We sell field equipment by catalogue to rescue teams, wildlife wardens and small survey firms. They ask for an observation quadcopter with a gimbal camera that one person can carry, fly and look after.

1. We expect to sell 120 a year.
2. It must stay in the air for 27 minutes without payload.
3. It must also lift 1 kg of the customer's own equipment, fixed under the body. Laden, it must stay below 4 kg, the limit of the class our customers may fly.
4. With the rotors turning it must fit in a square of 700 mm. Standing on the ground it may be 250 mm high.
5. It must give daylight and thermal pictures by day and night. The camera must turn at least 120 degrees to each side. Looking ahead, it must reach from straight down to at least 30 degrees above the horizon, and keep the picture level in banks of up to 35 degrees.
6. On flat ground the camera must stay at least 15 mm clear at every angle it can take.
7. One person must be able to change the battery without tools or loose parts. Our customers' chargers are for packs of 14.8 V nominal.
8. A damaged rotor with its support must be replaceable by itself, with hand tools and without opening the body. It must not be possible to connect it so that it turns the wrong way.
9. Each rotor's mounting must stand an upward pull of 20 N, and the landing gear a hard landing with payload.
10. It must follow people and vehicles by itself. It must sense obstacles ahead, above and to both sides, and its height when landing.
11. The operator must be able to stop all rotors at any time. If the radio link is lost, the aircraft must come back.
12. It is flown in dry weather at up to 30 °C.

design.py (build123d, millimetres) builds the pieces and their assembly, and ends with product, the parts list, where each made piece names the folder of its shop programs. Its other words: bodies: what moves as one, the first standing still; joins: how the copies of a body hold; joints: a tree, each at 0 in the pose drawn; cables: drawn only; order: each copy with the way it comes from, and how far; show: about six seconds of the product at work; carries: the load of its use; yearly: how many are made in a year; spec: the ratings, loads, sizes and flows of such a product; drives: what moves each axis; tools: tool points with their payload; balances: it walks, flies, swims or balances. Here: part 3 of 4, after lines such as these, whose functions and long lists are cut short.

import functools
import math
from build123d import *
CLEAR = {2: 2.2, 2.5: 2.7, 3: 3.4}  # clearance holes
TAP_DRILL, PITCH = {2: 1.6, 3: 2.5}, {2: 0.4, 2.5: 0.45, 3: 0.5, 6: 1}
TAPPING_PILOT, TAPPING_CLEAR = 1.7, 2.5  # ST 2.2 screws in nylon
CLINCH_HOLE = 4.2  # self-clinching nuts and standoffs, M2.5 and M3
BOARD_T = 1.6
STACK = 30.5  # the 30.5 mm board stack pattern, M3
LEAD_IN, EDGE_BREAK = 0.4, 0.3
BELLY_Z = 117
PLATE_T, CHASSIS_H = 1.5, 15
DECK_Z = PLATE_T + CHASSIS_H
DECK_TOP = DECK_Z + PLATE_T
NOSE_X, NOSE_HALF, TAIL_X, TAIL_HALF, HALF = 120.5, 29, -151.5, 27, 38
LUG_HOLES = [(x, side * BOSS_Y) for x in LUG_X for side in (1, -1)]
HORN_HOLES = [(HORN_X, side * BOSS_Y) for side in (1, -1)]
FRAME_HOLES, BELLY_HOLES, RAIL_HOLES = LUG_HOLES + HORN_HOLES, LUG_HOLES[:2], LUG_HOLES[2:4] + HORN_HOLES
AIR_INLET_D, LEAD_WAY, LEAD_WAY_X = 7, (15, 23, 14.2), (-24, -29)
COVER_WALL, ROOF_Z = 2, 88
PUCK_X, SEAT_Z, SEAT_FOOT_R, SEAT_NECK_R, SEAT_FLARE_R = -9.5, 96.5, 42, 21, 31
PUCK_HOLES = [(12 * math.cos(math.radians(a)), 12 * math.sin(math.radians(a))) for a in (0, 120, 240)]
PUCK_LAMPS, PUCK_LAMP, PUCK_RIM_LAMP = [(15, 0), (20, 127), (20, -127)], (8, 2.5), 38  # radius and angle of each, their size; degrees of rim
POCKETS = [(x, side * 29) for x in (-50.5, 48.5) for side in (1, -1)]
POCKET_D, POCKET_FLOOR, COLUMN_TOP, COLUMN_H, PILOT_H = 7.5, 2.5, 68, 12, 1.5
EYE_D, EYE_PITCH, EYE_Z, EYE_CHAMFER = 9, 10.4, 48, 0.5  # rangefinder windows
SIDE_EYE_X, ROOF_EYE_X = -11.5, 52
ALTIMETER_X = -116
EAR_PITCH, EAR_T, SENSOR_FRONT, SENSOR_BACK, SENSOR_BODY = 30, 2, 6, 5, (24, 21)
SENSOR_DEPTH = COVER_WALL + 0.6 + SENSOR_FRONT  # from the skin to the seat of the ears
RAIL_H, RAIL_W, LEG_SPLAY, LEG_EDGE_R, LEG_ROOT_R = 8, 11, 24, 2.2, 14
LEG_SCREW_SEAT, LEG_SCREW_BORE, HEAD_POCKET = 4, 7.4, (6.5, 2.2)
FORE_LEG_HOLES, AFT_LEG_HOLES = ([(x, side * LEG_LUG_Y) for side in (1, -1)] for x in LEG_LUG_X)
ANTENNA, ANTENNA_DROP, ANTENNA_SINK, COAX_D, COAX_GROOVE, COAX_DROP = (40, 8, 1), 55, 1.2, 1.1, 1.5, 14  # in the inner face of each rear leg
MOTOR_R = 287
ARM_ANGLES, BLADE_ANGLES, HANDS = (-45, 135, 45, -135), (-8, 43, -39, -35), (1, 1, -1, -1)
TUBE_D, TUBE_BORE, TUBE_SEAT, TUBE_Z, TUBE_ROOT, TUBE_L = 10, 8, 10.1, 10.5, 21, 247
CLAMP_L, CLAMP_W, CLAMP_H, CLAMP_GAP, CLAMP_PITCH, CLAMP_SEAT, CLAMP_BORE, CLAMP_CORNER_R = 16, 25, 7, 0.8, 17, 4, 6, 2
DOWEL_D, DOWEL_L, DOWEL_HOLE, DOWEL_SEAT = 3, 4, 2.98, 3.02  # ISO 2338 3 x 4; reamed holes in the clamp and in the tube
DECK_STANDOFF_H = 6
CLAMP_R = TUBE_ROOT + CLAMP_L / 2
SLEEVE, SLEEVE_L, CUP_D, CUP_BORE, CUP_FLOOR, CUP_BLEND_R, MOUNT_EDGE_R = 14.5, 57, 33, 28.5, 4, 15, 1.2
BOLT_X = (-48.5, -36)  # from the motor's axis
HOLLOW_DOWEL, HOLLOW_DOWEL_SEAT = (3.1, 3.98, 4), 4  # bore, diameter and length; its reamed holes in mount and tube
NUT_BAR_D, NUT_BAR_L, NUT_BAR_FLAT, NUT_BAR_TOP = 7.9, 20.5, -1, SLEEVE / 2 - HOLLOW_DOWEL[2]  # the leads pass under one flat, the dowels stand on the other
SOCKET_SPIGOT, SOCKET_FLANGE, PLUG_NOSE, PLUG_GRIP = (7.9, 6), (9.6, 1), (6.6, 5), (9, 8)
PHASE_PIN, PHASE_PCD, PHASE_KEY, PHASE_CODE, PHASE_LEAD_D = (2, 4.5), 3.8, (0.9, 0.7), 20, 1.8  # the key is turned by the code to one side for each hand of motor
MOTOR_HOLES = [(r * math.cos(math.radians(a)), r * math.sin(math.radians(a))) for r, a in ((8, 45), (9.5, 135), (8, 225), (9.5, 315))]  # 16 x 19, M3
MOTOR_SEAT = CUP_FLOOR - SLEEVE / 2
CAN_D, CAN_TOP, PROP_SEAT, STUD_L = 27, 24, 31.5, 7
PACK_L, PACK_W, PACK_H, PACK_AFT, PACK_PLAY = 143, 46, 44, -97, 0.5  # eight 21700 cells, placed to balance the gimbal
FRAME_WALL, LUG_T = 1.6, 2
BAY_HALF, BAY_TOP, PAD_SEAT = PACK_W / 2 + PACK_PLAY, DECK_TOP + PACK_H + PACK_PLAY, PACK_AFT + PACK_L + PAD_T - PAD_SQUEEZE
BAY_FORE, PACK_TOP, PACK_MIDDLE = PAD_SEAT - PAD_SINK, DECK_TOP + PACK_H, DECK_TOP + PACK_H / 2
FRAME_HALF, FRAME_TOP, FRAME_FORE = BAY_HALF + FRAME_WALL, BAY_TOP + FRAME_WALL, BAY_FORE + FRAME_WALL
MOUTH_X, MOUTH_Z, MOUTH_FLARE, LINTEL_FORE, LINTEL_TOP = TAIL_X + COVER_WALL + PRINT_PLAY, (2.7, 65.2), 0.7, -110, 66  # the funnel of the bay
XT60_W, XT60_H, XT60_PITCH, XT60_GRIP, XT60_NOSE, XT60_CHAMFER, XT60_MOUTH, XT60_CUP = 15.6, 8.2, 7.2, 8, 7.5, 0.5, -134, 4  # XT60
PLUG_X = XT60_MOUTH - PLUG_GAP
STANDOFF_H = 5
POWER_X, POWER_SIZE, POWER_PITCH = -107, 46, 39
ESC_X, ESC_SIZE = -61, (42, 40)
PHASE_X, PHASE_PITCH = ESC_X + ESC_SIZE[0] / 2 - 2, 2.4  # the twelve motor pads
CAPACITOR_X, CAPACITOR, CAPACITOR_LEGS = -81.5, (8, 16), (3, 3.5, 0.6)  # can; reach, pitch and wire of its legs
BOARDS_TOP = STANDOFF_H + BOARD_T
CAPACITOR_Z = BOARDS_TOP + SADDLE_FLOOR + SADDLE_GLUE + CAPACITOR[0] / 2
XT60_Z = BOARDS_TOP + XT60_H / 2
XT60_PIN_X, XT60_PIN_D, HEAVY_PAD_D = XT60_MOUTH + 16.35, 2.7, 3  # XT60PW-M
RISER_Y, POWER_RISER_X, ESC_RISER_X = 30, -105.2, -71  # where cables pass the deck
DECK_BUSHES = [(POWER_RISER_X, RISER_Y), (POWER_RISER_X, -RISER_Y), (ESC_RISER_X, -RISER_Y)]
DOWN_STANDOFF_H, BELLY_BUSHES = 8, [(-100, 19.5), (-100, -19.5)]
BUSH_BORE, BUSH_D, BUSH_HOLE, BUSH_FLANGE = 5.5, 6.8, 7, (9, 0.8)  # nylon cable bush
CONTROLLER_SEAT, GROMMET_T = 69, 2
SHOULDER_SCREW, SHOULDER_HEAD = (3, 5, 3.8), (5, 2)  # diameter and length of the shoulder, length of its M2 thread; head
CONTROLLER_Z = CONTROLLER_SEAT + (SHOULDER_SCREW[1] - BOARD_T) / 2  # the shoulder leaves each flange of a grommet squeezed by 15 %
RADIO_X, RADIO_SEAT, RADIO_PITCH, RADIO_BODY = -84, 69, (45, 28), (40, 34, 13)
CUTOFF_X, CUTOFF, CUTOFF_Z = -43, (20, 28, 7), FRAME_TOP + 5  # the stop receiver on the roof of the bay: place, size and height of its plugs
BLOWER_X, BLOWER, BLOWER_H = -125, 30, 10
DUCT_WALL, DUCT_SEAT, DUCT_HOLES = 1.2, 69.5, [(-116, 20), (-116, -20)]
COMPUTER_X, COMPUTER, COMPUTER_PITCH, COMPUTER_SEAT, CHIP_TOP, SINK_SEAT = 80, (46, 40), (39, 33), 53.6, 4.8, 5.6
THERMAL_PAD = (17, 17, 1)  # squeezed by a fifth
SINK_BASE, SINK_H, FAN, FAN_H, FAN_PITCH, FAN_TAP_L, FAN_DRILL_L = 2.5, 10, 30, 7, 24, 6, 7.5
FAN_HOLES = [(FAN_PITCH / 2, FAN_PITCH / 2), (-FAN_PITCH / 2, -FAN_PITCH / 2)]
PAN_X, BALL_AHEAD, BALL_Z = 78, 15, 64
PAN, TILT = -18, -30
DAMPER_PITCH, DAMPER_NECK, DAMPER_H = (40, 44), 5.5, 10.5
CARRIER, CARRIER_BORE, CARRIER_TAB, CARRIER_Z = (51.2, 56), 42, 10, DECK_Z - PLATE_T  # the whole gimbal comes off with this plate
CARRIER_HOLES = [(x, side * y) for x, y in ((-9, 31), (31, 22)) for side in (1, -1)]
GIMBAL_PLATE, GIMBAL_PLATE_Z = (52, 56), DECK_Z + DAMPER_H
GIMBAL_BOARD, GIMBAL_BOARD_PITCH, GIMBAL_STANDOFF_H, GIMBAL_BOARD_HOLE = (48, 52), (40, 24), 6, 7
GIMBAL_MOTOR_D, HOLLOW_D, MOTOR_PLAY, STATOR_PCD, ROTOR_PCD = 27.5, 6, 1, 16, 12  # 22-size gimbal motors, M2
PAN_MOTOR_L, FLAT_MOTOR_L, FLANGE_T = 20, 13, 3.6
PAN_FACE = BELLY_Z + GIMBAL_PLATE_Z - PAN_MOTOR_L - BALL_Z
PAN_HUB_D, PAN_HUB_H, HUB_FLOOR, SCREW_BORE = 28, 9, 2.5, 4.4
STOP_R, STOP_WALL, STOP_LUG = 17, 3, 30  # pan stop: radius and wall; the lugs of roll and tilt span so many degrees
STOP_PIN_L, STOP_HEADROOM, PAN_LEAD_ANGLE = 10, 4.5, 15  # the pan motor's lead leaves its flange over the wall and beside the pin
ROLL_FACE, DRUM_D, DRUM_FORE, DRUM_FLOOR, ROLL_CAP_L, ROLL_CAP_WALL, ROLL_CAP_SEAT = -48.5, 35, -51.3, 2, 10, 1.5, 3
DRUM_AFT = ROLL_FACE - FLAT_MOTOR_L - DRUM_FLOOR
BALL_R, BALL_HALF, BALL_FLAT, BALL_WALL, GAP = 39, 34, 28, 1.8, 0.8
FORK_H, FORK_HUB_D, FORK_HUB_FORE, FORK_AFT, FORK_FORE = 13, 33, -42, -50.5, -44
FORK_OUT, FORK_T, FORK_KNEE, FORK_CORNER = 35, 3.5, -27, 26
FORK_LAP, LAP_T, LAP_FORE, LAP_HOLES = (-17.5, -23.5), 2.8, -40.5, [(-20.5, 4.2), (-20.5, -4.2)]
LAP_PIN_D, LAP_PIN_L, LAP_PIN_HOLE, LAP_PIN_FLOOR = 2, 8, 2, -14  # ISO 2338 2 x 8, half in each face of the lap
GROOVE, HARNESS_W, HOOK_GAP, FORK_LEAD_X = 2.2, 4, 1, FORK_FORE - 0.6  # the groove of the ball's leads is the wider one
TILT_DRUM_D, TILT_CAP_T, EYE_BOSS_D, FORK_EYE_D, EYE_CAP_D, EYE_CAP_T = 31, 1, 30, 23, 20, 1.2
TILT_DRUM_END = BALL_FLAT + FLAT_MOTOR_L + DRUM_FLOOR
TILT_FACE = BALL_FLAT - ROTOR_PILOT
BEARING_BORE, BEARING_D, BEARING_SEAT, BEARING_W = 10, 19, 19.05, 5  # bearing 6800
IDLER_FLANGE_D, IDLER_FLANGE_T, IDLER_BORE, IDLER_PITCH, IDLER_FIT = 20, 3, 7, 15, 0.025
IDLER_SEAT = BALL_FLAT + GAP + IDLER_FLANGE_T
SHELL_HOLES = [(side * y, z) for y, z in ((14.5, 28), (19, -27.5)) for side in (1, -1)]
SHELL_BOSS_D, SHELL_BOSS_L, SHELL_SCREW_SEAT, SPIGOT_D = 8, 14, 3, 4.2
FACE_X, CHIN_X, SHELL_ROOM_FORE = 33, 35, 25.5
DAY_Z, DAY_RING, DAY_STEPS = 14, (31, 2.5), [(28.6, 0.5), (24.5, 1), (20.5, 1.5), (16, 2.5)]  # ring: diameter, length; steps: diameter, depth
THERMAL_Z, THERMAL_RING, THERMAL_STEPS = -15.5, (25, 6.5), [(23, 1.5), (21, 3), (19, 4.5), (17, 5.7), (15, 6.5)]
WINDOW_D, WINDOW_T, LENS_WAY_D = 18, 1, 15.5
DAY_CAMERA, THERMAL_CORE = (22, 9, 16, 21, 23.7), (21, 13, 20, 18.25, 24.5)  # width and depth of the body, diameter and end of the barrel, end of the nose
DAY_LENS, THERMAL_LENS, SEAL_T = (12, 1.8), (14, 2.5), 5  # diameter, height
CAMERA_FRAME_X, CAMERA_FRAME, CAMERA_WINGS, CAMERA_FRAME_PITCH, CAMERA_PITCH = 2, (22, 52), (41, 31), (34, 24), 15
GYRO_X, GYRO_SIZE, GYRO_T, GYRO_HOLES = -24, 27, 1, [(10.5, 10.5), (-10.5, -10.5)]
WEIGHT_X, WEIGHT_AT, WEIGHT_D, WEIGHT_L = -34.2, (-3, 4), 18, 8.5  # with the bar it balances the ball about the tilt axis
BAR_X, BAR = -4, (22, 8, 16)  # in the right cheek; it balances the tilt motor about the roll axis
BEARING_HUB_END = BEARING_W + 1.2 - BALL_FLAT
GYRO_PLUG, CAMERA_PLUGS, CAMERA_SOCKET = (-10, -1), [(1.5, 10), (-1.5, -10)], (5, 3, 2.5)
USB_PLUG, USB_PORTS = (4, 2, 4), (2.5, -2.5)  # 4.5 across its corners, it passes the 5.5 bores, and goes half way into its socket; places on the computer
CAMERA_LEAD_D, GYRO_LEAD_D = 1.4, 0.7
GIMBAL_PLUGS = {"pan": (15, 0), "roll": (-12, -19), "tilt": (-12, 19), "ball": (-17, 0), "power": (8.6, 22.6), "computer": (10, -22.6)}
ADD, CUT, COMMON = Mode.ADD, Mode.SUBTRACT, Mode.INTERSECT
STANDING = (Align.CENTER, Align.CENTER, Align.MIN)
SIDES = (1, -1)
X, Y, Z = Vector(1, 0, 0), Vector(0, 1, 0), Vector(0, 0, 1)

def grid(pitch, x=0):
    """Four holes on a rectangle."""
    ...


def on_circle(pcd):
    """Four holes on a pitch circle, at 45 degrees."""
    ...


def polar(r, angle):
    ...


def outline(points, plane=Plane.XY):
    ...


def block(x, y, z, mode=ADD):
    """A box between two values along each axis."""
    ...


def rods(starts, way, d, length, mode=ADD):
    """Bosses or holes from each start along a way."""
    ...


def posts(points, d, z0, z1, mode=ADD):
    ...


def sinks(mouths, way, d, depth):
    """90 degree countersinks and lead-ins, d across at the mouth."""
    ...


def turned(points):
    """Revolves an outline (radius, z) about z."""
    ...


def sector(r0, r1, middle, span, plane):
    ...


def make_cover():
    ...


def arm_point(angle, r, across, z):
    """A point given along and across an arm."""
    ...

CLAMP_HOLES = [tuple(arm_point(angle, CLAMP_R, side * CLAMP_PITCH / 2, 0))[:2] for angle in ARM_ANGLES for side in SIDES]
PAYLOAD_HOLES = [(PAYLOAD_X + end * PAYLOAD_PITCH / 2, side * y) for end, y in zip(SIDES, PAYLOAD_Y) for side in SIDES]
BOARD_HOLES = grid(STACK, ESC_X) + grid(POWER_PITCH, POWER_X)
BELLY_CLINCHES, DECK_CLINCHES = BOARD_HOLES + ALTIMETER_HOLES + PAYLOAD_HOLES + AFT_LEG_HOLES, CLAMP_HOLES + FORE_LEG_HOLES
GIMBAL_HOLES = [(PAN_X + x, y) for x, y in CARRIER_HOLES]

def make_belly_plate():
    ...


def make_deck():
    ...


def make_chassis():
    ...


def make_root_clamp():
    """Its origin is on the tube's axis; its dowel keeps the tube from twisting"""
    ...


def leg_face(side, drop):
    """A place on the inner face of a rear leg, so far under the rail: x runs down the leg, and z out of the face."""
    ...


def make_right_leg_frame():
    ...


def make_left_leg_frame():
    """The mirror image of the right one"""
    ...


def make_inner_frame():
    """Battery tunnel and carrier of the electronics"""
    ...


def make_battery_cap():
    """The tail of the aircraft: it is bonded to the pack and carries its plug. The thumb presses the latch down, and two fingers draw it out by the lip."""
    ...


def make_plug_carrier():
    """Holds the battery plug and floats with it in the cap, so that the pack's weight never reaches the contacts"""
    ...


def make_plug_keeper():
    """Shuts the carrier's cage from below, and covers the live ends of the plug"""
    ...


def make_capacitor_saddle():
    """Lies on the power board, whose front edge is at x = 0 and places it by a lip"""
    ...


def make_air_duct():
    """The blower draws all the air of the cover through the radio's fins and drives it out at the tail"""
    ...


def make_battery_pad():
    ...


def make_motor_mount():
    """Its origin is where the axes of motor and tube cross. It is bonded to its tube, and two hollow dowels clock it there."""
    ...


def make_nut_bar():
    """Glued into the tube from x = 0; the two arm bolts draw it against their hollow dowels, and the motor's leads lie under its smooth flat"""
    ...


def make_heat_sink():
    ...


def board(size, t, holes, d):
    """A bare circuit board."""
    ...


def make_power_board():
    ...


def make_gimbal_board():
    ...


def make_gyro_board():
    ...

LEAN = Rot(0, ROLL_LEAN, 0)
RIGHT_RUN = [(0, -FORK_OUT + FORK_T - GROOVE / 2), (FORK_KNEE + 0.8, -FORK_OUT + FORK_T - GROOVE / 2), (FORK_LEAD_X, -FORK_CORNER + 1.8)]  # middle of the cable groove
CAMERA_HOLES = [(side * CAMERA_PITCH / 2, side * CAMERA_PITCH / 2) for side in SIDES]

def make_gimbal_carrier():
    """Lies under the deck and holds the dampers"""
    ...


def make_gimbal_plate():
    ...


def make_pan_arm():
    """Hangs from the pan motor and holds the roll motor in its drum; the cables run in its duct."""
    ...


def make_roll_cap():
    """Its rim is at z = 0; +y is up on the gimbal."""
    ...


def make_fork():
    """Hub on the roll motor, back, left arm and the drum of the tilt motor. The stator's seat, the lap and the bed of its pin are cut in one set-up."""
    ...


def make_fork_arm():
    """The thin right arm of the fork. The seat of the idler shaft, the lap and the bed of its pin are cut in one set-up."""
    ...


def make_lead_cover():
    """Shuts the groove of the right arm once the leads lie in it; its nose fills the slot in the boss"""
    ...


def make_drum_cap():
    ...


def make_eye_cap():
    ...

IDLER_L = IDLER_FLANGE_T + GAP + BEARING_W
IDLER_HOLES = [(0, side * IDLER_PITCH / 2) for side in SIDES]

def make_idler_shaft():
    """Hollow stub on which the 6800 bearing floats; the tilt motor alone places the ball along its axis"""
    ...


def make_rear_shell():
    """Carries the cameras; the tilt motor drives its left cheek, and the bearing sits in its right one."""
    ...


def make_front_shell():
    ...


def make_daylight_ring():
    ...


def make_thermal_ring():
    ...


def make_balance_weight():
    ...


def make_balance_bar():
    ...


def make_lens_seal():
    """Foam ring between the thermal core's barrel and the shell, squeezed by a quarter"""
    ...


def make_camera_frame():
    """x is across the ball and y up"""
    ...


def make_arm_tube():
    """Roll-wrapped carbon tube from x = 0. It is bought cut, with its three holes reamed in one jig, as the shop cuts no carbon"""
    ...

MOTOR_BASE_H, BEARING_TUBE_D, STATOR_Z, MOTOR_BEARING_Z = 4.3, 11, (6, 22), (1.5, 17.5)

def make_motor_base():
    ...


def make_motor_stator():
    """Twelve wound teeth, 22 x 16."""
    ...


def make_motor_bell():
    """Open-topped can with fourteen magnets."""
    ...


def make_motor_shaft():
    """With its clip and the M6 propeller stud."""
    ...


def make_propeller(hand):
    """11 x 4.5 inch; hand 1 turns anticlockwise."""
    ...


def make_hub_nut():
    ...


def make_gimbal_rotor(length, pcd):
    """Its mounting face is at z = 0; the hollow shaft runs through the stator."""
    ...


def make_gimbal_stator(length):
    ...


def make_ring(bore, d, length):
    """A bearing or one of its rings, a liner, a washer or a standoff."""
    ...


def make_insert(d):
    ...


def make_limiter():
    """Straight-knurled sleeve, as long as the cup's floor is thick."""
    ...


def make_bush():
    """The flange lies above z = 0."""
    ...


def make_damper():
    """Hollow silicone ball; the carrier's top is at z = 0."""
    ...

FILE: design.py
def make_puck():
    with BuildPart() as puck:
        with BuildSketch(Plane.XZ):
            with BuildLine():
                Polyline((0, 11), (0, 0), (23, 0), (28.3, 3), (29, 4), (29, 5), (28.5, 5.3), (28.5, 5.7))
                TangentArc((0, 11), (28.5, 5.7), tangent=(1, 0))
            make_face()
        revolve(axis=Axis.Z)
        # Windows of its lamps, in the dome and in the rim at each side
        dome = puck.part
        with BuildPart(mode=CUT):
            with BuildSketch():
                for r, angle in PUCK_LAMPS:
                    with PolarLocations(r, 1, angle):
                        SlotOverall(*PUCK_LAMP)
            extrude(amount=SEAT_NECK_R)
            with Locations((0, 0, -0.4)):
                add(dome, mode=CUT)
        for side in SIDES:
            extrude(sector(26.5, 30, side * 90, PUCK_RIM_LAMP, Plane.XY.offset(5.2)), amount=2, dir=Z, mode=CUT)
        posts(PUCK_HOLES, 2.5, 0, 5, CUT)
    return puck.part


def make_rangefinder():
    """It looks along z; the ears bear at z = 0."""
    eyes, ears = ([(side * pitch / 2, 0) for side in SIDES] for pitch in (EYE_PITCH, EAR_PITCH))
    with BuildPart() as sensor:
        with BuildSketch(Plane.XY.offset(-SENSOR_BACK)):
            RectangleRounded(*SENSOR_BODY, 2)
        extrude(amount=SENSOR_BACK + 3.5)
        with BuildSketch():
            SlotCenterToCenter(EAR_PITCH, 5.5)
        extrude(amount=EAR_T)
        posts(eyes, EYE_PITCH + 0.6, 0, SENSOR_FRONT)
        posts(eyes, EYE_D - 0.6, SENSOR_FRONT - 1.5, SENSOR_FRONT, CUT)
        posts(ears, CLEAR[2.5], 0, EAR_T, CUT)
    return sensor.part


def make_lens(d, height):
    """The convex front of a rangefinder's or camera's own optics."""
    with BuildPart() as lens:
        with BuildSketch(Plane.XZ):
            with BuildLine():
                Polyline((0, height), (0, 0), (d / 2, 0), (d / 2, 0.5))
                TangentArc((0, height), (d / 2, 0.5), tangent=(1, 0))
            make_face()
        revolve(axis=Axis.Z)
    return lens.part


def make_battery():
    with BuildPart() as pack:
        Box(PACK_L, PACK_W, PACK_H, align=(Align.MIN, Align.CENTER, Align.MIN))
        fillet(pack.edges().filter_by(Axis.X), 3)
        chamfer(pack.edges().group_by(Axis.X)[-1], 1.5)
    return pack.part


def make_battery_plug():
    """XT60 female; its shoulder is at x = 0."""
    pins = [(-XT60_GRIP - XT60_CUP, side * XT60_PITCH / 2, 0) for side in SIDES]
    with BuildPart() as plug:
        block((-XT60_GRIP, 0), (-XT60_W / 2, XT60_W / 2), (-XT60_H / 2, XT60_H / 2))
        extrude(xt60_nose(0), amount=XT60_NOSE, dir=X)
        chamfer(plug.edges().group_by(Axis.X)[-1], XT60_CHAMFER)
        rods(pins, X, 4.2, XT60_CUP)
        rods([(0, y, z) for _, y, z in pins], X, 3.5, XT60_NOSE, CUT)
    return plug.part


def xt60_nose(play):
    """The keyed section of an XT60: plus lies at its square side, toward +y, and minus at its bevelled side."""
    w, h = XT60_W / 2 - 1.1 + play, XT60_H / 2 - 1.1 + play
    return outline([(w, h), (2 - w, h), (-w, h - 2), (-w, 2 - h), (2 - w, -h), (w, -h)], Plane.YZ)


def make_battery_socket():
    """XT60PW-M; its mouth is at x = 0."""
    length = XT60_PIN_X - XT60_MOUTH
    with BuildPart() as socket:
        block((0, length - 2.2), (-XT60_W / 2, XT60_W / 2), (-XT60_H / 2, XT60_H / 2))
        extrude(xt60_nose(0.05), amount=XT60_NOSE + 0.3, dir=X, mode=CUT)
        chamfer(socket.faces().sort_by(Axis.X)[0].inner_wires()[0].edges(), XT60_CHAMFER)
        rods([(1, side * XT60_PITCH / 2, 0) for side in SIDES], X, 3.5, length)
        posts([(length, side * XT60_PITCH / 2) for side in SIDES], XT60_PIN_D - 0.1, -XT60_H / 2 - BOARD_T - 0.8, 0)
    return socket.part


PHASE_PINS = [polar(PHASE_PCD / 2, angle) for angle in (150, 270, 30)]
PHASE_PADS = [(PHASE_X, (n - 5.5) * PHASE_PITCH) for n in range(12)]
CAPACITOR_PADS = [(CAPACITOR_X + CAPACITOR_LEGS[0], side * CAPACITOR_LEGS[1] / 2) for side in SIDES]


def phase_nose(hand, play):
    """The keyed section of an arm's plug; that of one hand doesn't enter the socket of the other."""
    with BuildSketch() as nose:
        Circle(PLUG_NOSE[0] / 2 + play)
        with PolarLocations(PLUG_NOSE[0] / 2, 1, 90 + hand * PHASE_CODE):
            Rectangle(2 * (PHASE_KEY[1] - play), PHASE_KEY[0] - 2 * play, mode=CUT)
    return nose.sketch

def make_arm_socket(hand):
    """Its mouth is at z = 0, and it reaches down into the tube."""
    depth = PLUG_NOSE[1] + 0.2
    with BuildPart() as socket:
        posts([(0, 0)], SOCKET_SPIGOT[0], -SOCKET_FLANGE[1] - SOCKET_SPIGOT[1], 0)
        chamfer(socket.edges().sort_by(Axis.Z)[0], EDGE_BREAK)
        posts([(0, 0)], SOCKET_FLANGE[0], -SOCKET_FLANGE[1], 0)
        extrude(phase_nose(hand, 0.05), amount=-depth, mode=CUT)
        sinks([(0, 0, 0)], -Z, PLUG_NOSE[0] + 3 * LEAD_IN, LEAD_IN)
        posts(PHASE_PINS, PHASE_PIN[0], -depth, PHASE_PIN[1] - depth)
    return socket.part


def make_arm_plug(hand):
    """Its shoulder is at z = 0; the live contacts lie sunk in its nose, and the grip has a waist for two fingers."""
    r, length = PLUG_GRIP[0] / 2, PLUG_GRIP[1]
    with BuildPart() as plug:
        extrude(phase_nose(hand, 0), amount=-PLUG_NOSE[1])
        turned([(0, 0), (r, 0), (r, 1.5), (r - 0.5, 2), (r - 0.5, length - 2), (r, length - 1.5), (r, length - LEAD_IN), (r - LEAD_IN, length), (0, length)])
        posts(PHASE_PINS, PHASE_PIN[0] - 0.04, -PLUG_NOSE[1], 0, CUT)
    return plug.part


def make_camera_plug():
    """The floor of its socket is at z = 0."""
    with BuildPart() as plug:
        Box(*USB_PLUG, align=STANDING)
        chamfer(plug.edges().group_by(Axis.Z)[0], EDGE_BREAK)
    return plug.part


def usb_port(mouth):
    """Cuts the socket of a camera's plug, whose springs grip it."""
    with Locations(mouth):
        Box(USB_PLUG[0], USB_PLUG[1] - 0.04, USB_PLUG[2], mode=CUT)


def make_bus_capacitor():
    """It lies along x in its saddle, and its legs are bent down into the speed controller's battery pads."""
    reach, pitch, wire = CAPACITOR_LEGS
    with BuildPart() as capacitor:
        rods([(0, 0, 0)], -X, *CAPACITOR)
        fillet(capacitor.edges().filter_by(GeomType.CIRCLE), 0.5)
        rods([(0, side * pitch / 2, 0) for side in SIDES], X, wire, reach + wire)
        posts([(reach, side * pitch / 2) for side in SIDES], wire - 0.02, STANDOFF_H - 0.8 - CAPACITOR_Z, 0)
    return capacitor.part


def make_speed_controller():
    with BuildPart() as esc:
        add(board(ESC_SIZE, BOARD_T, grid(STACK), 3.2))
        with Locations((-3, 0, BOARD_T)):  # switches
            with GridLocations(6.5, 5.5, 3, 6):
                Box(5, 4.2, 1, align=STANDING)
        with Locations((0, 0, -1.2)):  # controllers and gate drivers
            with GridLocations(14, 14, 2, 2):
                Box(7, 7, 1.2, align=STANDING)
        block((ESC_RISER_X - ESC_X - 2, ESC_RISER_X - ESC_X + 8), (-ESC_SIZE[1] / 2, -16), (BOARD_T, BOARD_T + 3))
        with Locations(*[(x - ESC_X, y, BOARD_T) for x, y in PHASE_PADS]):
            Box(3, PHASE_PITCH - 0.6, 0.1, align=STANDING)
        posts([(x - ESC_X, y) for x, y in CAPACITOR_PADS], CAPACITOR_LEGS[2] + 0.1, 0, BOARD_T, CUT)
    return esc.part


def make_flight_controller():
    with BuildPart() as controller:
        add(board((38, 38), BOARD_T, grid(STACK), 4))
        block((-6, 6), (-6, 6), (BOARD_T, BOARD_T + 1.5))
        block((-10, -7), (-1.5, 1.5), (BOARD_T, BOARD_T + 1))
        for side in SIDES:  # sockets
            block((side * 14.5, side * 19), (-11.5, 11.5), (BOARD_T, BOARD_T + 3.5))
            block((-11, 1), (side * 14.5, side * 19), (BOARD_T, BOARD_T + 3.5))
    return controller.part


def make_grommet():
    with BuildPart() as grommet:
        top = 2 * GROMMET_T + BOARD_T
        turned([(1.5, 0), (3, 0), (3, GROMMET_T), (2, GROMMET_T), (2, top - GROMMET_T), (3, top - GROMMET_T), (3, top), (1.5, top)])
    return grommet.part


def make_shoulder_screw():
    """The face of its shoulder is at z = 0."""
    (d, length, thread), (head_d, head_h) = SHOULDER_SCREW, SHOULDER_HEAD
    with BuildPart() as screw:
        turned([(0, -thread), (0.75, -thread), (1, 0.25 - thread), (1, 0), (d / 2, 0), (d / 2, length), (head_d / 2, length), (head_d / 2, length + head_h - 0.2),
                (head_d / 2 - 0.2, length + head_h), (0, length + head_h)])
        with BuildSketch(Plane.XY.offset(length + head_h)):
            RegularPolygon(1, 6, major_radius=False)
        extrude(amount=-1.3, mode=CUT)
    return screw.part


def make_radio():
    with BuildPart() as radio:
        add(board((RADIO_PITCH[0] + 6, RADIO_PITCH[1] + 6), 2, grid(RADIO_PITCH), TAPPING_CLEAR))
        Box(*RADIO_BODY, align=STANDING)
        with Locations((0, 0, RADIO_BODY[2] - 5)):
            with GridLocations(0, 4, 1, 8):
                Box(RADIO_PITCH[0], 2.4, 5, align=STANDING, mode=CUT)
    return radio.part


def make_slab(size):
    """An antenna, a thermal pad or the stop receiver."""
    with BuildPart() as slab:
        Box(*size)
    return slab.part


COMPUTER_PORTS = [Location(Plane((x, -COMPUTER[1] / 2, BOARD_T + 1.8), x_dir=X, z_dir=-Y)) for x in USB_PORTS]


def make_computer():
    with BuildPart() as computer:
        add(board(COMPUTER, BOARD_T, grid(COMPUTER_PITCH), CLEAR[2.5]))
        posts(grid(COMPUTER_PITCH), 5, BOARD_T, SINK_SEAT)
        posts(grid(COMPUTER_PITCH), CLEAR[2.5], 0, SINK_SEAT, CUT)
        block((-16, 16), (-13, 13), (BOARD_T, CHIP_TOP - 1.3))
        block((-8.5, 8.5), (-8.5, 8.5), (BOARD_T, CHIP_TOP))
        for side in SIDES:  # sockets
            block((-14, 14), (side * 15.5, side * COMPUTER[1] / 2), (BOARD_T, BOARD_T + 3.3))
        for port in COMPUTER_PORTS:
            usb_port(port)
    return computer.part


def make_fan():
    with BuildPart() as fan:
        add(board((FAN, FAN), FAN_H, grid(FAN_PITCH), CLEAR[2]))
        posts([(0, 0)], FAN - 1.6, 0, FAN_H, CUT)
        posts([(0, 0)], 14, 0, FAN_H - 0.5)
        with PolarLocations(0, 3):
            Box(FAN / 2 - 0.4, 1.5, 1, align=(Align.MIN, Align.CENTER, Align.MIN))
        with Locations((0, 0, FAN_H / 2 + 0.4)):
            with PolarLocations(10, 7):
                Box(7, 5.5, 0.5, rotation=(40, 0, 0))
    return fan.part


def make_blower():
    """It draws from above and blows toward -x."""
    with BuildPart() as blower:
        with BuildSketch():
            RectangleRounded(BLOWER, BLOWER, 1)
        extrude(amount=BLOWER_H)
        posts([(0, 0)], BLOWER - 2, 1, BLOWER_H - 1, CUT)
        posts([(0, 0)], 21, 1, BLOWER_H, CUT)
        block((-BLOWER / 2, 0), (-11, 11), (1, BLOWER_H - 1), CUT)
        posts([(0, 0)], 12, 1, BLOWER_H - 3)
        posts([(0, 0)], BLOWER - 5, 1, 2)
        with Locations((0, 0, 2)):
            with PolarLocations(10.5, 17):
                Box(3.4, 0.6, BLOWER_H - 3.5, rotation=(0, 0, 25), align=STANDING)
    return blower.part


def make_camera(height, plug, body, depth, barrel, shoulder, length):
    """Its back is at z = 0, with two M2 holes and a socket that stands through the frame."""
    with BuildPart() as camera:
        with BuildSketch():
            RectangleRounded(body, body, 1.5)
        extrude(amount=depth)
        posts([(0, 0)], barrel, 0, shoulder)
        posts([(0, 0)], LENS_WAY_D - 1, 0, length)
        with Locations((plug[0], plug[1] - height, -CAMERA_SOCKET[2])):
            Box(*CAMERA_SOCKET, align=STANDING)
        usb_port((plug[0], plug[1] - height, -CAMERA_SOCKET[2]))
        posts(CAMERA_HOLES, 2, 0, 4.5, CUT)
    return camera.part


def make_window():
    """A flat disc, which leaves the camera's focus alone."""
    with BuildPart() as window:
        posts([(0, 0)], WINDOW_D, -WINDOW_T, 0)
    return window.part


def make_screw(standard, d, length):
    """The face that bears on the work is at z = 0, and the shank points to -z."""
    head_d, head_h = {"ISO7380": {2.5: (4.7, 1.4), 3: (5.7, 1.65)}, "ISO4762": {2: (3.8, 2), 2.5: (4.5, 2.5), 3: (5.5, 3)}, "ISO7045": {2: (4, 1.6)},
                      "ISO10642": {2: (4.48, 0)}, "TAPPING": {2.2: (4.2, 1.8)}}[standard][d]
    r, tip = d / 2, [(0, -length), (0.38 * d, -length), (d / 2, 0.12 * d - length)]
    with BuildPart() as screw:
        if standard == "ISO10642":
            turned([*tip, (r, r - head_d / 2), (head_d / 2, 0), (0, 0)])
        else:
            turned([*([(0, -length), (0.2, -length), (r, 1.8 - length)] if standard == "TAPPING" else tip), (r, 0), (head_d / 2, 0), (head_d / 2, head_h), (0, head_h)])
            fillet(screw.edges().filter_by(GeomType.CIRCLE).sort_by(Axis.Z)[-1], {"ISO7380": 0.85, "ISO4762": 0.1}.get(standard, 0.55) * head_h)
        with BuildSketch(Plane.XY.offset(head_h)):
            if standard in ("ISO7045", "TAPPING"):
                Rectangle(d, d / 4)
                Rectangle(d / 4, d)
            else:
                RegularPolygon(d * (0.4 if standard == "ISO4762" else 0.33), 6, major_radius=False)
        extrude(amount=-0.4 * d, mode=CUT)
    return screw.part


def make_flanged_screw(length):
    """ISO 7380-2, M3."""
    with BuildPart() as screw:
        add(make_screw("ISO7380", 3, length))
        posts([(0, 0)], 6.9, 0, 0.4)
    return screw.part


def make_dowel(d, length):
    with BuildPart() as dowel:
        posts([(0, 0)], d, 0, length)
        chamfer(dowel.edges().filter_by(GeomType.CIRCLE), d / 10)
    return dowel.part


def make_clinch_nut():
    """M3; the body stands on z = 0."""
    with BuildPart() as nut:
        posts([(0, 0)], 6.3, 0, 1.5)
        posts([(0, 0)], CLINCH_HOLE, -0.9, 0)
        posts([(0, 0)], 3, -0.9, 1.5, CUT)
    return nut.part


# ---------------------------------------------------------------- Where the pieces stand


def facing(point, way, x=None):
    """A place whose z axis points the given way."""
    return Location(Plane(point, x_dir=x, z_dir=way))


def seats(frame, points, z, way=Z):
    """Places of screws, inserts or standoffs on one level of a frame."""
    return [frame * facing((x, y, z), way) for x, y in points]


def at(frame, *point):
    return tuple((frame * Pos(*point)).position)


def toward(frame, way):
    return tuple((frame * Pos(way)).position - frame.position)


HULL = Pos(0, 0, BELLY_Z)
ARMS = [HULL * Rot(0, 0, angle) * Pos(0, 0, TUBE_Z) for angle in ARM_ANGLES]
CLAMPS = [arm * Pos(CLAMP_R, 0, 0) for arm in ARMS]
MOUNTS = [arm * Pos(MOTOR_R, 0, 0) for arm in ARMS]
ARM_PLUGS = [arm * facing((TUBE_ROOT - SOCKET_FLANGE[1], 0, 0), -X, -Y) for arm in ARMS]  # z points to the middle of the aircraft, and y up
MOTORS = [mount * Pos(0, 0, MOTOR_SEAT) for mount in MOUNTS]
ROTORS = [motor * Rot(0, 0, blade - arm) for motor, blade, arm in zip(MOTORS, BLADE_ANGLES, ARM_ANGLES)]
HUBS = [rotor * Pos(0, 0, PROP_SEAT) for rotor in ROTORS]
SENSORS = [HULL * facing((NOSE_X - SENSOR_DEPTH, 0, EYE_Z), X, Y), HULL * facing((ROOF_EYE_X, 0, ROOF_Z - SENSOR_DEPTH), Z, Y),
           *[HULL * facing((SIDE_EYE_X, side * (HALF - SENSOR_DEPTH), EYE_Z), side * Y, X) for side in (-1, 1)],
           HULL * facing((ALTIMETER_X, 0, PLATE_T - DOWN_STANDOFF_H), -Z, Y)]  # nose, roof, right, left, down
EARS = [(side * EAR_PITCH / 2, 0) for side in SIDES]
PUCK = HULL * Pos(PUCK_X, 0, SEAT_Z)
SINK = HULL * Pos(COMPUTER_X, 0, COMPUTER_SEAT + SINK_SEAT)
CARRIED, DAMPED = (HULL * Pos(PAN_X, 0, z) for z in (CARRIER_Z, GIMBAL_PLATE_Z))
GIMBAL = Pos(PAN_X, 0, BALL_Z) * Rot(0, 0, PAN) * Pos(BALL_AHEAD, 0, 0)
YOKE, BALL = GIMBAL * LEAN, GIMBAL * Rot(0, TILT, 0)
PAN_MOTOR = GIMBAL * Pos(-BALL_AHEAD, 0, PAN_FACE)
ROLL_MOTOR, TILT_MOTOR = YOKE * facing((ROLL_FACE, 0, 0), -X, -Y), YOKE * facing((0, TILT_FACE, 0), Y, -X)
TILT_ROTOR = BALL * facing((0, TILT_FACE, 0), Y, -X)
IDLER = YOKE * facing((0, -IDLER_SEAT, 0), Y, -X)
AHEAD = BALL * facing((0, 0, 0), X, Y)  # x across the ball, y up, z along the line of sight
CAMERA_SEAT = CAMERA_FRAME_X + PLATE_T
DAYLIGHT, THERMAL = (AHEAD * Pos(0, z, CAMERA_SEAT) for z in (DAY_Z, THERMAL_Z))
USB_SOCKETS = [*[AHEAD * facing((*plug, CAMERA_SEAT - CAMERA_SOCKET[2]), -Z, X) for plug in CAMERA_PLUGS],
               *[HULL * Pos(COMPUTER_X, 0, COMPUTER_SEAT) * port for port in COMPUTER_PORTS]]
DIAGONALS = [[(x, y) for x, y in on_circle(STATOR_PCD) if side * x * y > 0] for side in SIDES]

if __name__ == "__main__":
    cover, belly, deck, chassis, inner_frame = make_cover(), make_belly_plate(), make_deck(), make_chassis(), make_inner_frame()
    tube, clamp, mount, nut_bar, limiter = make_arm_tube(), make_root_clamp(), make_motor_mount(), make_nut_bar(), make_limiter()
    motor_base, stator, bell, shaft, motor_bearing = make_motor_base(), make_motor_stator(), make_motor_bell(), make_motor_shaft(), make_ring(4, 9, 4)
    left_hand, right_hand, hub_nut = make_propeller(-1), make_propeller(1), make_hub_nut()
    sensor, sensor_lens, grommet, damper, antenna = make_rangefinder(), make_lens(EYE_D - 0.6, 1.5), make_grommet(), make_damper(), make_slab(ANTENNA)
    flat_stator, flat_rotor = make_gimbal_stator(FLAT_MOTOR_L), make_gimbal_rotor(FLAT_MOTOR_L, ROTOR_PCD)
    insert, small_insert, controller_insert, bush = make_insert(3), make_insert(2.5), make_insert(2), make_bush()
    board_standoff, deck_standoff, down_standoff, gimbal_standoff = (
        make_ring(d, CLINCH_HOLE, h) for d, h in ((3, STANDOFF_H), (3, DECK_STANDOFF_H), (2.5, DOWN_STANDOFF_H), (2.5, GIMBAL_STANDOFF_H)))
    screw, flanged_screw = functools.cache(make_screw), functools.cache(make_flanged_screw)
    dowel, hollow_dowel, clinch_nut, shoulder_screw = make_dowel(DOWEL_D, DOWEL_L), make_ring(*HOLLOW_DOWEL), make_clinch_nut(), make_shoulder_screw()
    arm_socket, arm_plug, camera_plug = functools.cache(make_arm_socket), functools.cache(make_arm_plug), make_camera_plug()
    assembly = Compound(children=[
        HULL * chassis,  # Chassis-1
        HULL * belly,  # Belly plate-1
        HULL * Pos(0, 0, DECK_Z) * deck,  # Deck-1
        HULL * cover,  # Cover-1
        HULL * inner_frame,  # Inner frame-1
        HULL * make_right_leg_frame(),  # Right leg frame-1
        HULL * make_left_leg_frame(),  # Left leg frame-1
        *[place * insert for place in seats(HULL, FRAME_HOLES, DECK_Z)],  # Insert
        *[place * insert for place in seats(HULL, BELLY_HOLES + RAIL_HOLES, PLATE_T, -Z)],  # Insert
        *[place * insert for place in seats(HULL, POCKETS, COLUMN_TOP)],  # Insert
        *[place * deck_standoff for place in seats(HULL, DECK_CLINCHES, DECK_TOP, -Z)],  # Deck standoff
        *[place * screw("ISO7380", 3, 6) for place in seats(HULL, BELLY_HOLES, 0, -Z)],  # Belly screw
        *[place * flanged_screw(10) for place in seats(HULL, RAIL_HOLES + AFT_LEG_HOLES, -LEG_SCREW_SEAT, -Z)],  # Leg screw
        *[place * flanged_screw(20) for place in seats(HULL, FORE_LEG_HOLES, -LEG_SCREW_SEAT, -Z)],  # Leg bolt
        *[place * clinch_nut for place in seats(HULL, AFT_LEG_HOLES, PLATE_T)],  # Leg nut
        *[place * clinch_nut for place in seats(HULL, PAYLOAD_HOLES, PLATE_T)],  # Payload nut
        *[place * screw("ISO7380", 3, 6) for place in seats(HULL, HORN_HOLES, DECK_TOP)],  # Deck screw
        *[place * screw("ISO7380", 3, 8) for place in seats(HULL, LUG_HOLES, DECK_TOP + LUG_T)],  # Frame screw
        *[place * screw("ISO4762", 3, 8) for place in seats(HULL, POCKETS, COLUMN_TOP + POCKET_FLOOR)],  # Cover screw
        # Arms and rotors
        *[arm * Pos(TUBE_ROOT, 0, 0) * tube for arm in ARMS],  # Arm tube
        *[place * clamp for place in CLAMPS],  # Root clamp
        *[place * Pos(0, 0, -TUBE_BORE / 2 - DOWEL_L) * dowel for place in CLAMPS],  # Dowel
        *[place * screw("ISO4762", 3, 10) for place in seats(HULL, CLAMP_HOLES, TUBE_Z - CLAMP_GAP / 2 - CLAMP_SEAT, -Z)],  # Clamp screw
        *[place * mount for place in MOUNTS],  # Motor mount
        *[place * Pos(x, 0, NUT_BAR_TOP) * hollow_dowel for place in MOUNTS for x in BOLT_X],  # Hollow dowel
        *[place * Pos(x, 0, SLEEVE / 2) * screw("ISO7380", 3, 8) for place in MOUNTS for x in BOLT_X],  # Arm bolt
        *[place * Pos((sum(BOLT_X) - NUT_BAR_L) / 2, 0, 0) * nut_bar for place in MOUNTS],  # Nut bar
        *[seat * limiter for place in MOUNTS for seat in seats(place, MOTOR_HOLES, -SLEEVE / 2)],  # Limiter
        *[seat * screw("ISO7380", 3, 8) for place in MOUNTS for seat in seats(place, MOTOR_HOLES, -SLEEVE / 2, -Z)],  # Motor screw
        *[place * motor_base for place in MOTORS[:2]],  # Motor base
        *[place * stator for place in MOTORS[:2]],  # Motor stator
        *[place * Pos(0, 0, z) * motor_bearing for place in MOTORS[:2] for z in MOTOR_BEARING_Z],  # Motor bearing
        *[place * bell for place in ROTORS[:2]],  # Motor bell
        *[place * shaft for place in ROTORS[:2]],  # Motor shaft
        *[place * motor_base for place in MOTORS[2:]],  # Motor base CW
        *[place * stator for place in MOTORS[2:]],  # Motor stator CW
        *[place * Pos(0, 0, z) * motor_bearing for place in MOTORS[2:] for z in MOTOR_BEARING_Z],  # Motor bearing CW
        *[place * bell for place in ROTORS[2:]],  # Motor bell CW
        *[place * shaft for place in ROTORS[2:]],  # Motor shaft CW
        *[place * right_hand for place in HUBS[:2]],  # Propeller CCW
        *[place * hub_nut for place in HUBS[:2]],  # Hub nut CCW
        *[place * left_hand for place in HUBS[2:]],  # Propeller CW
        *[place * hub_nut for place in HUBS[2:]],  # Hub nut CW
        # Supply
        HULL * Pos(PACK_AFT, 0, DECK_TOP) * make_battery(),  # Battery-1
        HULL * make_battery_cap(),  # Battery cap-1
        HULL * make_plug_carrier(),  # Plug carrier-1
        HULL * make_plug_keeper(),  # Plug keeper-1
        HULL * Pos(PLUG_X, 0, XT60_Z) * make_battery_plug(),  # Battery plug-1
        HULL * Pos(XT60_MOUTH, 0, XT60_Z) * make_battery_socket(),  # Battery socket-1
        HULL * facing((PAD_SEAT, 0, PACK_MIDDLE), -X, Y) * make_battery_pad(),  # Battery pad-1
        HULL * Pos(POWER_X, 0, STANDOFF_H) * make_power_board(),  # Power board-1
        HULL * Pos(ESC_X, 0, STANDOFF_H) * make_speed_controller(),  # Speed controller-1
        HULL * Pos(CAPACITOR_X, 0, CAPACITOR_Z) * make_bus_capacitor(),  # Bus capacitor-1
        HULL * Pos(POWER_X + POWER_SIZE / 2, 0, BOARDS_TOP) * make_capacitor_saddle(),  # Capacitor saddle-1
        *[place * arm_socket(1) for place in ARM_PLUGS[:2]],  # Arm socket
        *[place * arm_plug(1) for place in ARM_PLUGS[:2]],  # Arm plug
        *[place * arm_socket(-1) for place in ARM_PLUGS[2:]],  # Arm socket CW
        *[place * arm_plug(-1) for place in ARM_PLUGS[2:]],  # Arm plug CW
        *[place * board_standoff for place in seats(HULL, BOARD_HOLES, 0)],  # Board standoff
        *[place * screw("ISO7380", 3, 6) for place in seats(HULL, BOARD_HOLES, BOARDS_TOP)],  # Board screw
        # Electronics
        HULL * Pos(0, 0, CONTROLLER_Z) * make_flight_controller(),  # Flight controller-1
        *[place * grommet for place in seats(HULL, grid(STACK), CONTROLLER_Z - GROMMET_T)],  # Grommet
        *[place * controller_insert for place in seats(HULL, grid(STACK), CONTROLLER_SEAT)],  # Controller insert
        *[place * shoulder_screw for place in seats(HULL, grid(STACK), CONTROLLER_SEAT)],  # Controller screw
        HULL * Pos(RADIO_X, 0, RADIO_SEAT) * make_radio(),  # Radio-1
        *[place * screw("TAPPING", 2.2, 6.5) for place in seats(HULL, grid(RADIO_PITCH, RADIO_X), RADIO_SEAT + 2)],  # Radio screw
        *[HULL * leg_face(side, ANTENNA_DROP) * Pos(0, 0, ANTENNA[2] / 2 - ANTENNA_SINK) * antenna for side in (-1, 1)],  # Antenna
        HULL * Pos(BLOWER_X, 0, LINTEL_TOP) * make_blower(),  # Blower-1
        HULL * make_air_duct(),  # Air duct-1
        HULL * Pos(CUTOFF_X, 0, FRAME_TOP + CUTOFF[2] / 2) * make_slab(CUTOFF),  # Stop receiver-1
        *[place * screw("TAPPING", 2.2, 6.5) for place in seats(HULL, DUCT_HOLES, DUCT_SEAT + FRAME_WALL)],  # Duct screw
        HULL * Pos(COMPUTER_X, 0, COMPUTER_SEAT) * make_computer(),  # Computer-1
        *[place * small_insert for place in seats(HULL, grid(COMPUTER_PITCH, COMPUTER_X), COMPUTER_SEAT)],  # Small insert
        SINK * make_heat_sink(),  # Heat sink-1
        SINK * Pos(0, 0, -THERMAL_PAD[2] / 2) * make_slab(THERMAL_PAD),  # Thermal pad-1
        *[place * screw("ISO4762", 2.5, 12) for place in seats(SINK, grid(COMPUTER_PITCH), SINK_BASE)],  # Sink screw
        SINK * Pos(0, 0, SINK_H) * make_fan(),  # Fan-1
        *[place * screw("ISO7045", 2, 12) for place in seats(SINK, FAN_HOLES, SINK_H + FAN_H)],  # Fan screw
        PUCK * make_puck(),  # GNSS puck-1
        *[place * screw("ISO7380", 2.5, 6) for place in seats(PUCK, PUCK_HOLES, -COVER_WALL, -Z)],  # Puck screw
        *[place * sensor for place in SENSORS],  # Rangefinder
        *[place * Pos(side * EYE_PITCH / 2, 0, SENSOR_FRONT - 1.5) * sensor_lens for place in SENSORS for side in SIDES],  # Rangefinder lens
        *[seat * screw("TAPPING", 2.2, 6.5) for place in SENSORS[:4] for seat in seats(place, EARS, EAR_T)],  # Sensor screw
        *[place * down_standoff for place in seats(SENSORS[4], EARS, -DOWN_STANDOFF_H)],  # Altimeter standoff
        *[place * screw("ISO7380", 2.5, 6) for place in seats(SENSORS[4], EARS, EAR_T)],  # Altimeter screw
        *[place * bush for place in seats(HULL, BELLY_BUSHES, 0, -Z) + seats(DAMPED, [(0, 0)], PLATE_T) + seats(HULL, DECK_BUSHES, DECK_TOP)],  # Cable bush
        # Gimbal: damped plate and pan axis
        CARRIED * make_gimbal_carrier(),  # Gimbal carrier-1
        *[place * clinch_nut for place in seats(CARRIED, CARRIER_HOLES, 0, -Z)],  # Gimbal nut
        *[place * screw("ISO7380", 3, 6) for place in seats(HULL, GIMBAL_HOLES, DECK_TOP)],  # Gimbal screw
        *[place * damper for place in seats(CARRIED, grid(DAMPER_PITCH), PLATE_T)],  # Damper
        DAMPED * make_gimbal_plate(),  # Gimbal plate-1
        *[place * gimbal_standoff for place in seats(DAMPED, grid(GIMBAL_BOARD_PITCH), 0)],  # Gimbal standoff
        DAMPED * Pos(0, 0, GIMBAL_STANDOFF_H) * make_gimbal_board(),  # Gimbal board-1
        *[place * screw("ISO7380", 2.5, 6) for place in seats(DAMPED, grid(GIMBAL_BOARD_PITCH), GIMBAL_STANDOFF_H + BOARD_T)],  # Gimbal board screw
        DAMPED * facing((STOP_R, 0, PLATE_T), -Z) * make_ring(3, CLINCH_HOLE, STOP_PIN_L),  # Stop pin-1
        DAMPED * Pos(0, 0, -PAN_MOTOR_L) * make_gimbal_stator(PAN_MOTOR_L),  # Pan stator-1
        PAN_MOTOR * make_gimbal_rotor(PAN_MOTOR_L, STATOR_PCD),  # Pan rotor-1
        *[place * screw("ISO7045", 2, 5) for place in seats(DAMPED, on_circle(STATOR_PCD), PLATE_T) + seats(PAN_MOTOR, on_circle(STATOR_PCD), -HUB_FLOOR, -Z)],  # Pan screw
        GIMBAL * make_pan_arm(),  # Pan arm-1
        # Roll axis
        *[place * flat_stator for place in (ROLL_MOTOR, TILT_MOTOR)],  # Gimbal stator
        *[place * flat_rotor for place in (ROLL_MOTOR, TILT_ROTOR)],  # Gimbal rotor
        *[place * screw("ISO7045", 2, 5) for place in seats(ROLL_MOTOR, DIAGONALS[1], FLAT_MOTOR_L + DRUM_FLOOR)],  # Roll stator screw
        ROLL_MOTOR * Pos(0, 0, FLAT_MOTOR_L + DRUM_FLOOR) * make_roll_cap(),  # Roll cap-1
        *[place * screw("ISO7045", 2, 8) for place in seats(ROLL_MOTOR, DIAGONALS[0], FLAT_MOTOR_L + DRUM_FLOOR + ROLL_CAP_SEAT)],  # Roll cap screw
        *[seat * screw("ISO7045", 2, 5) for place in (ROLL_MOTOR, TILT_ROTOR) for seat in seats(place, on_circle(ROTOR_PCD), -HUB_FLOOR, -Z)],  # Rotor screw
        YOKE * make_fork(),  # Fork-1
        YOKE * make_fork_arm(),  # Fork arm-1
        YOKE * make_lead_cover(),  # Lead cover-1
        YOKE * facing((FORK_AFT + LAP_T, LAP_PIN_FLOOR, 0), -Y) * make_dowel(LAP_PIN_D, LAP_PIN_L),  # Lap pin-1
        *[YOKE * facing((FORK_AFT, y, z), -X) * screw("TAPPING", 2.2, 9.5) for y, z in LAP_HOLES],  # Fork screw
        # Tilt axis
        *[place * screw("ISO10642", 2, 6) for place in seats(TILT_MOTOR, on_circle(STATOR_PCD), TILT_DRUM_END - TILT_FACE)],  # Tilt stator screw

        TILT_MOTOR * Pos(0, 0, TILT_DRUM_END - TILT_FACE) * make_drum_cap(),  # Drum cap-1
        IDLER * make_idler_shaft(),  # Idler shaft-1
        *[place * screw("ISO10642", 2, 5) for place in seats(IDLER, IDLER_HOLES, IDLER_SEAT - FORK_OUT + EYE_CAP_T, -Z)],  # Idler screw
        IDLER * make_ring(BUSH_BORE, BUSH_D, IDLER_L),  # Shaft liner-1
        IDLER * Pos(0, 0, IDLER_SEAT - FORK_OUT) * make_eye_cap(),  # Eye cap-1
        IDLER * Pos(0, 0, IDLER_FLANGE_T + GAP) * make_ring(BEARING_BORE, 12.9, BEARING_W),  # Bearing inner ring-1
        IDLER * Pos(0, 0, IDLER_FLANGE_T + GAP) * make_ring(12.96, BEARING_D, BEARING_W),  # Bearing outer ring-1
        # Camera ball
        BALL * make_rear_shell(),  # Rear shell-1
        BALL * make_front_shell(),  # Front shell-1
        *[place * screw("TAPPING", 2.2, 9.5) for place in seats(AHEAD, SHELL_HOLES, -SHELL_SCREW_SEAT, -Z)],  # Shell screw
        AHEAD * facing((*WEIGHT_AT, WEIGHT_X + WEIGHT_L), -Z) * make_balance_weight(),  # Balance weight-1
        BALL * Pos(BAR_X, BEARING_HUB_END, 0) * make_balance_bar(),  # Balance bar-1
        AHEAD * Pos(0, 0, GYRO_X) * make_gyro_board(),  # Gyro board-1
        AHEAD * Pos(0, 0, CAMERA_FRAME_X) * make_camera_frame(),  # Camera frame-1
        *[place * screw("TAPPING", 2.2, 6.5) for place in seats(AHEAD, GYRO_HOLES, GYRO_X + GYRO_T) + seats(AHEAD, grid(CAMERA_FRAME_PITCH), CAMERA_SEAT)],  # Carrier screw
        DAYLIGHT * make_camera(DAY_Z, CAMERA_PLUGS[0], *DAY_CAMERA),  # Daylight camera-1
        DAYLIGHT * Pos(0, 0, DAY_CAMERA[-1]) * make_lens(*DAY_LENS),  # Daylight lens-1
        THERMAL * make_camera(THERMAL_Z, CAMERA_PLUGS[1], *THERMAL_CORE),  # Thermal core-1
        THERMAL * Pos(0, 0, THERMAL_CORE[-1]) * make_lens(*THERMAL_LENS),  # Thermal lens-1
        THERMAL * Pos(0, 0, THERMAL_CORE[-2]) * make_lens_seal(),  # Lens seal-1
        *[place * screw("ISO7045", 2, 5) for z in (DAY_Z, THERMAL_Z) for place in seats(AHEAD * Pos(0, z, 0), CAMERA_HOLES, CAMERA_FRAME_X, -Z)],  # Camera screw
        *[place * Pos(0, 0, -USB_PLUG[2] / 2) * camera_plug for place in USB_SOCKETS],  # Camera plug
        AHEAD * Pos(0, DAY_Z, FACE_X) * make_daylight_ring(),  # Daylight ring-1
        AHEAD * Pos(0, DAY_Z, FACE_X - DAY_RING[1]) * make_window(),  # Daylight window-1
        AHEAD * Pos(0, THERMAL_Z, CHIN_X) * make_thermal_ring(),  # Thermal ring-1
    ])


# ---------------------------------------------------------------- The product


def copies(name, first, last=None):
    """Names of the first so many copies, or of those from first to last."""
    return [f"{name}-{n}" for n in (range(1, first + 1) if last is None else range(first, last + 1))]


def made(folder, material="PA12", finish="#2d2f36 plastic", **more):
    return {"folder": folder, "material": material, "finish": finish, **more}


def bought(name, finish, material, grams, threads=()):
    return {"bought": name, "finish": finish, "material": material, "grams": grams, **({"threads": list(threads)} if threads else {})}


def tapped(points, d, z0, z1, male=False, **hand):
    return [{"male": male, "d": d, "pitch": PITCH[d], "from": [x, y, z0], "to": [x, y, z1], **hand} for x, y in points]


def put(names, way, travel):
    return {"put": [names] if isinstance(names, str) else names, "from": list(way), "travel": travel}


def group(name, first, *steps):
    return {"group": name, "steps": [{"put": [first] if isinstance(first, str) else first}, *steps]}


def run(body, frame, *points):
    return [(body, Vector(at(frame, *point))) for point in points]


def cable(d, colour, corners):
    """Straight from corner to corner, with bends of a little over three diameters."""
    through = [[corners[0][0], tuple(corners[0][1]), tuple((corners[1][1] - corners[0][1]).normalized())]]
    for (_, before), (body, corner), (_, after) in zip(corners, corners[1:], corners[2:]):
        come, go = (corner - before).normalized(), (after - corner).normalized()
        reach = 3.15 * d * math.tan(math.radians(come.get_angle(go)) / 2)
        if reach > 0.05:
            through.append([body, tuple(corner - come * reach), tuple(come)])
        through.append([body, tuple(corner + go * reach), tuple(go)])
    through.append([corners[-1][0], tuple(corners[-1][1]), tuple((corners[-1][1] - corners[-2][1]).normalized())])
    return {"d": d, "finish": f"{colour} rubber", "through": through}


def beside(frame, corners, way):
    """A run moved aside, to lie next to another."""
    return [(body, point + Vector(toward(frame, way))) for body, point in corners]


def twin(frame, corners):
    """A power lead and a signal lead side by side, which take the room of one thin lead."""
    return [cable(THIN / 2, colour, beside(frame, corners, APART * side)) for side, colour in ((1, "red"), (-1, "grey"))]


def lead(d, colour, *points):
    """A cable inside the fuselage."""
    return cable(d, colour, run("frame", HULL, *points))


def sensor_lead(*points):
    return twin(HULL, run("frame", HULL, *points))


def motor_lead(n, phase):
    """One of three 18 AWG PTFE leads: from the motor along the floor of the tube, under the nut bar, to the socket in its root."""
    (across, rise), (pin_x, pin_y), socket = ((1.8, -2), (0, -3), (-1.8, -2))[phase], PHASE_PINS[phase], TUBE_ROOT + SOCKET_SPIGOT[1]
    way = run("frame", ARMS[n], (MOTOR_R - CAN_D / 2 + 0.2, across, rise), (socket + 30, across, rise), (socket + 5, -pin_x, pin_y), (socket, -pin_x, pin_y))
    return cable(PHASE_LEAD_D, "black", way)


def pigtail(n, phase):
    """Its like from the arm's plug, aft between the rear clamps on a level of its own, to the speed controller. Each arm's have their colour."""
    level, lane, first_pad, colour = ((9.3, 0, 3, "yellow"), (13.1, -1, 0, "blue"), (11.2, 0, 6, "white"), (7.4, 1, 9, "green"))[n]
    place = phase if abs(ARM_ANGLES[n]) > 90 else 2 - phase  # from right to left
    y, (pad_x, pad_y), pad_z = (lane + place - 1) * (PHASE_LEAD_D + 0.1), PHASE_PADS[first_pad + place], BOARDS_TOP + 0.1 + PHASE_LEAD_D / 2
    start, inward = (ARM_PLUGS[n] * Pos(*PHASE_PINS[phase], PLUG_GRIP[1])).position - HULL.position, arm_point(ARM_ANGLES[n], -1, 0, 0)
    turn = start + inward * ((y - start.Y) / inward.Y)
    return lead(PHASE_LEAD_D, colour, start, (turn.X, y, level), (LEAD_WAY_X[0], y, level), (pad_x + 4.5, pad_y, pad_z), (pad_x, pad_y, pad_z))


def antenna_feed(side):
    """From the radio's flank down behind the deck, out through the belly, and along the groove in the leg."""
    (bush_x, bush_y), sunk = BELLY_BUSHES[side < 0], -COAX_GROOVE / 2
    on_leg = at(leg_face(side, COAX_DROP), -2, 0, 3), at(leg_face(side, COAX_DROP), 5, 0, sunk), at(leg_face(side, ANTENNA_DROP), -ANTENNA[0] / 2, 0, sunk)
    return lead(COAX_D, "black", (RADIO_X + 9.5, side * RADIO_BODY[1] / 2, RADIO_PLUG_Z), (RADIO_X + 9.5, side * 27, RADIO_PLUG_Z), (-121, side * 27, RADIO_PLUG_Z), (-121, side * 27, 3.3),
                (bush_x - 1, bush_y, 3.3), (bush_x - 1, bush_y, -RAIL_H), *on_leg)


def down_pan(y, *before):
    """From over the gimbal board down the hollow pan shaft into the duct of the arm."""
    dx, dy, _ = toward(GIMBAL, Y * y)
    return run("frame", DAMPED, *before, (dx, dy, before[-1][2]), (dx, dy, -PAN_MOTOR_L / 4)) + run("pan", GIMBAL, (-BALL_AHEAD, y, PAN_FACE - 3.5))


def from_board(plug, y):
    top = GIMBAL_STANDOFF_H + BOARD_T
    return down_pan(y, (*GIMBAL_PLUGS[plug], top + 3), (*GIMBAL_PLUGS[plug], top + 9))


def to_fork(y):
    """On down the arm, through the roll cap and the hollow roll shaft."""
    x = DRUM_AFT - 3.1
    return run("pan", YOKE, (x, y, 24.2), (x, y, 0)) + run("roll", YOKE, (FORK_LEAD_X, y, 0))


def harness(across, aside):
    """One of the ball's leads, from the pan shaft along the right arm of the fork and through the idler shaft. It keeps its place in the bundle round every corner."""
    middle = down_pan(HARNESS_Y, (0, 0, GIMBAL_STANDOFF_H))[1:] + to_fork(HARNESS_Y)[:-1] + run("roll", YOKE, (FORK_LEAD_X, HARNESS_Y, 0), *[(*point, 0) for point in RIGHT_RUN[:0:-1]])
    middle += run("roll", YOKE, (HARNESS_X, RIGHT_RUN[0][1], 0)) + run("ball", YOKE, (HARNESS_X, BEARING_HUB_END, 0))
    ways, offset, corners = [(b - a).normalized() for (_, a), (_, b) in zip(middle, middle[1:])], Vector(toward(GIMBAL, (across, aside, 0))), []
    for (body, corner), come, go in zip(middle, [ways[0], *ways], [*ways, ways[-1]]):
        mitre = (come + go).normalized()
        corners.append((body, corner + offset - come * (offset.dot(mitre) / come.dot(mitre))))
        offset -= mitre * 2 * offset.dot(mitre)
    return corners


def over(corner, z):
    """The point at a height over the damped plate, plumb above a corner."""
    return [("frame", Vector(corner[1].X, corner[1].Y, DAMPED.position.Z + z))]


def camera_lead(n):
    """Two 32 AWG supply cores and two 40 AWG micro-coaxial ones, with their own plugs, unbroken from the computer's USB port to a camera."""
    side, way = SIDES[n], harness(SIDES[n] * (CAMERA_LEAD_D / 2 + 0.02), -0.4)
    x, z, plug = COMPUTER_X - PAN_X + USB_PORTS[n], COMPUTER_PLUG_Z - GIMBAL_PLATE_Z, CAMERA_SEAT - CAMERA_SOCKET[2] - USB_PLUG[2] / 2
    before = run("frame", DAMPED, (x, -(COMPUTER[1] + USB_PLUG[2]) / 2, z), (x, -RISER_Y, z), (x, -RISER_Y, 15.5)) + over(way[0], 15.5)
    after = run("ball", AHEAD, (-13, side * 0.8, 0), (-6, side * 3, -9), (*CAMERA_PLUGS[n], -9), (*CAMERA_PLUGS[n], plug))
    return cable(CAMERA_LEAD_D, "blue", before + way + after)
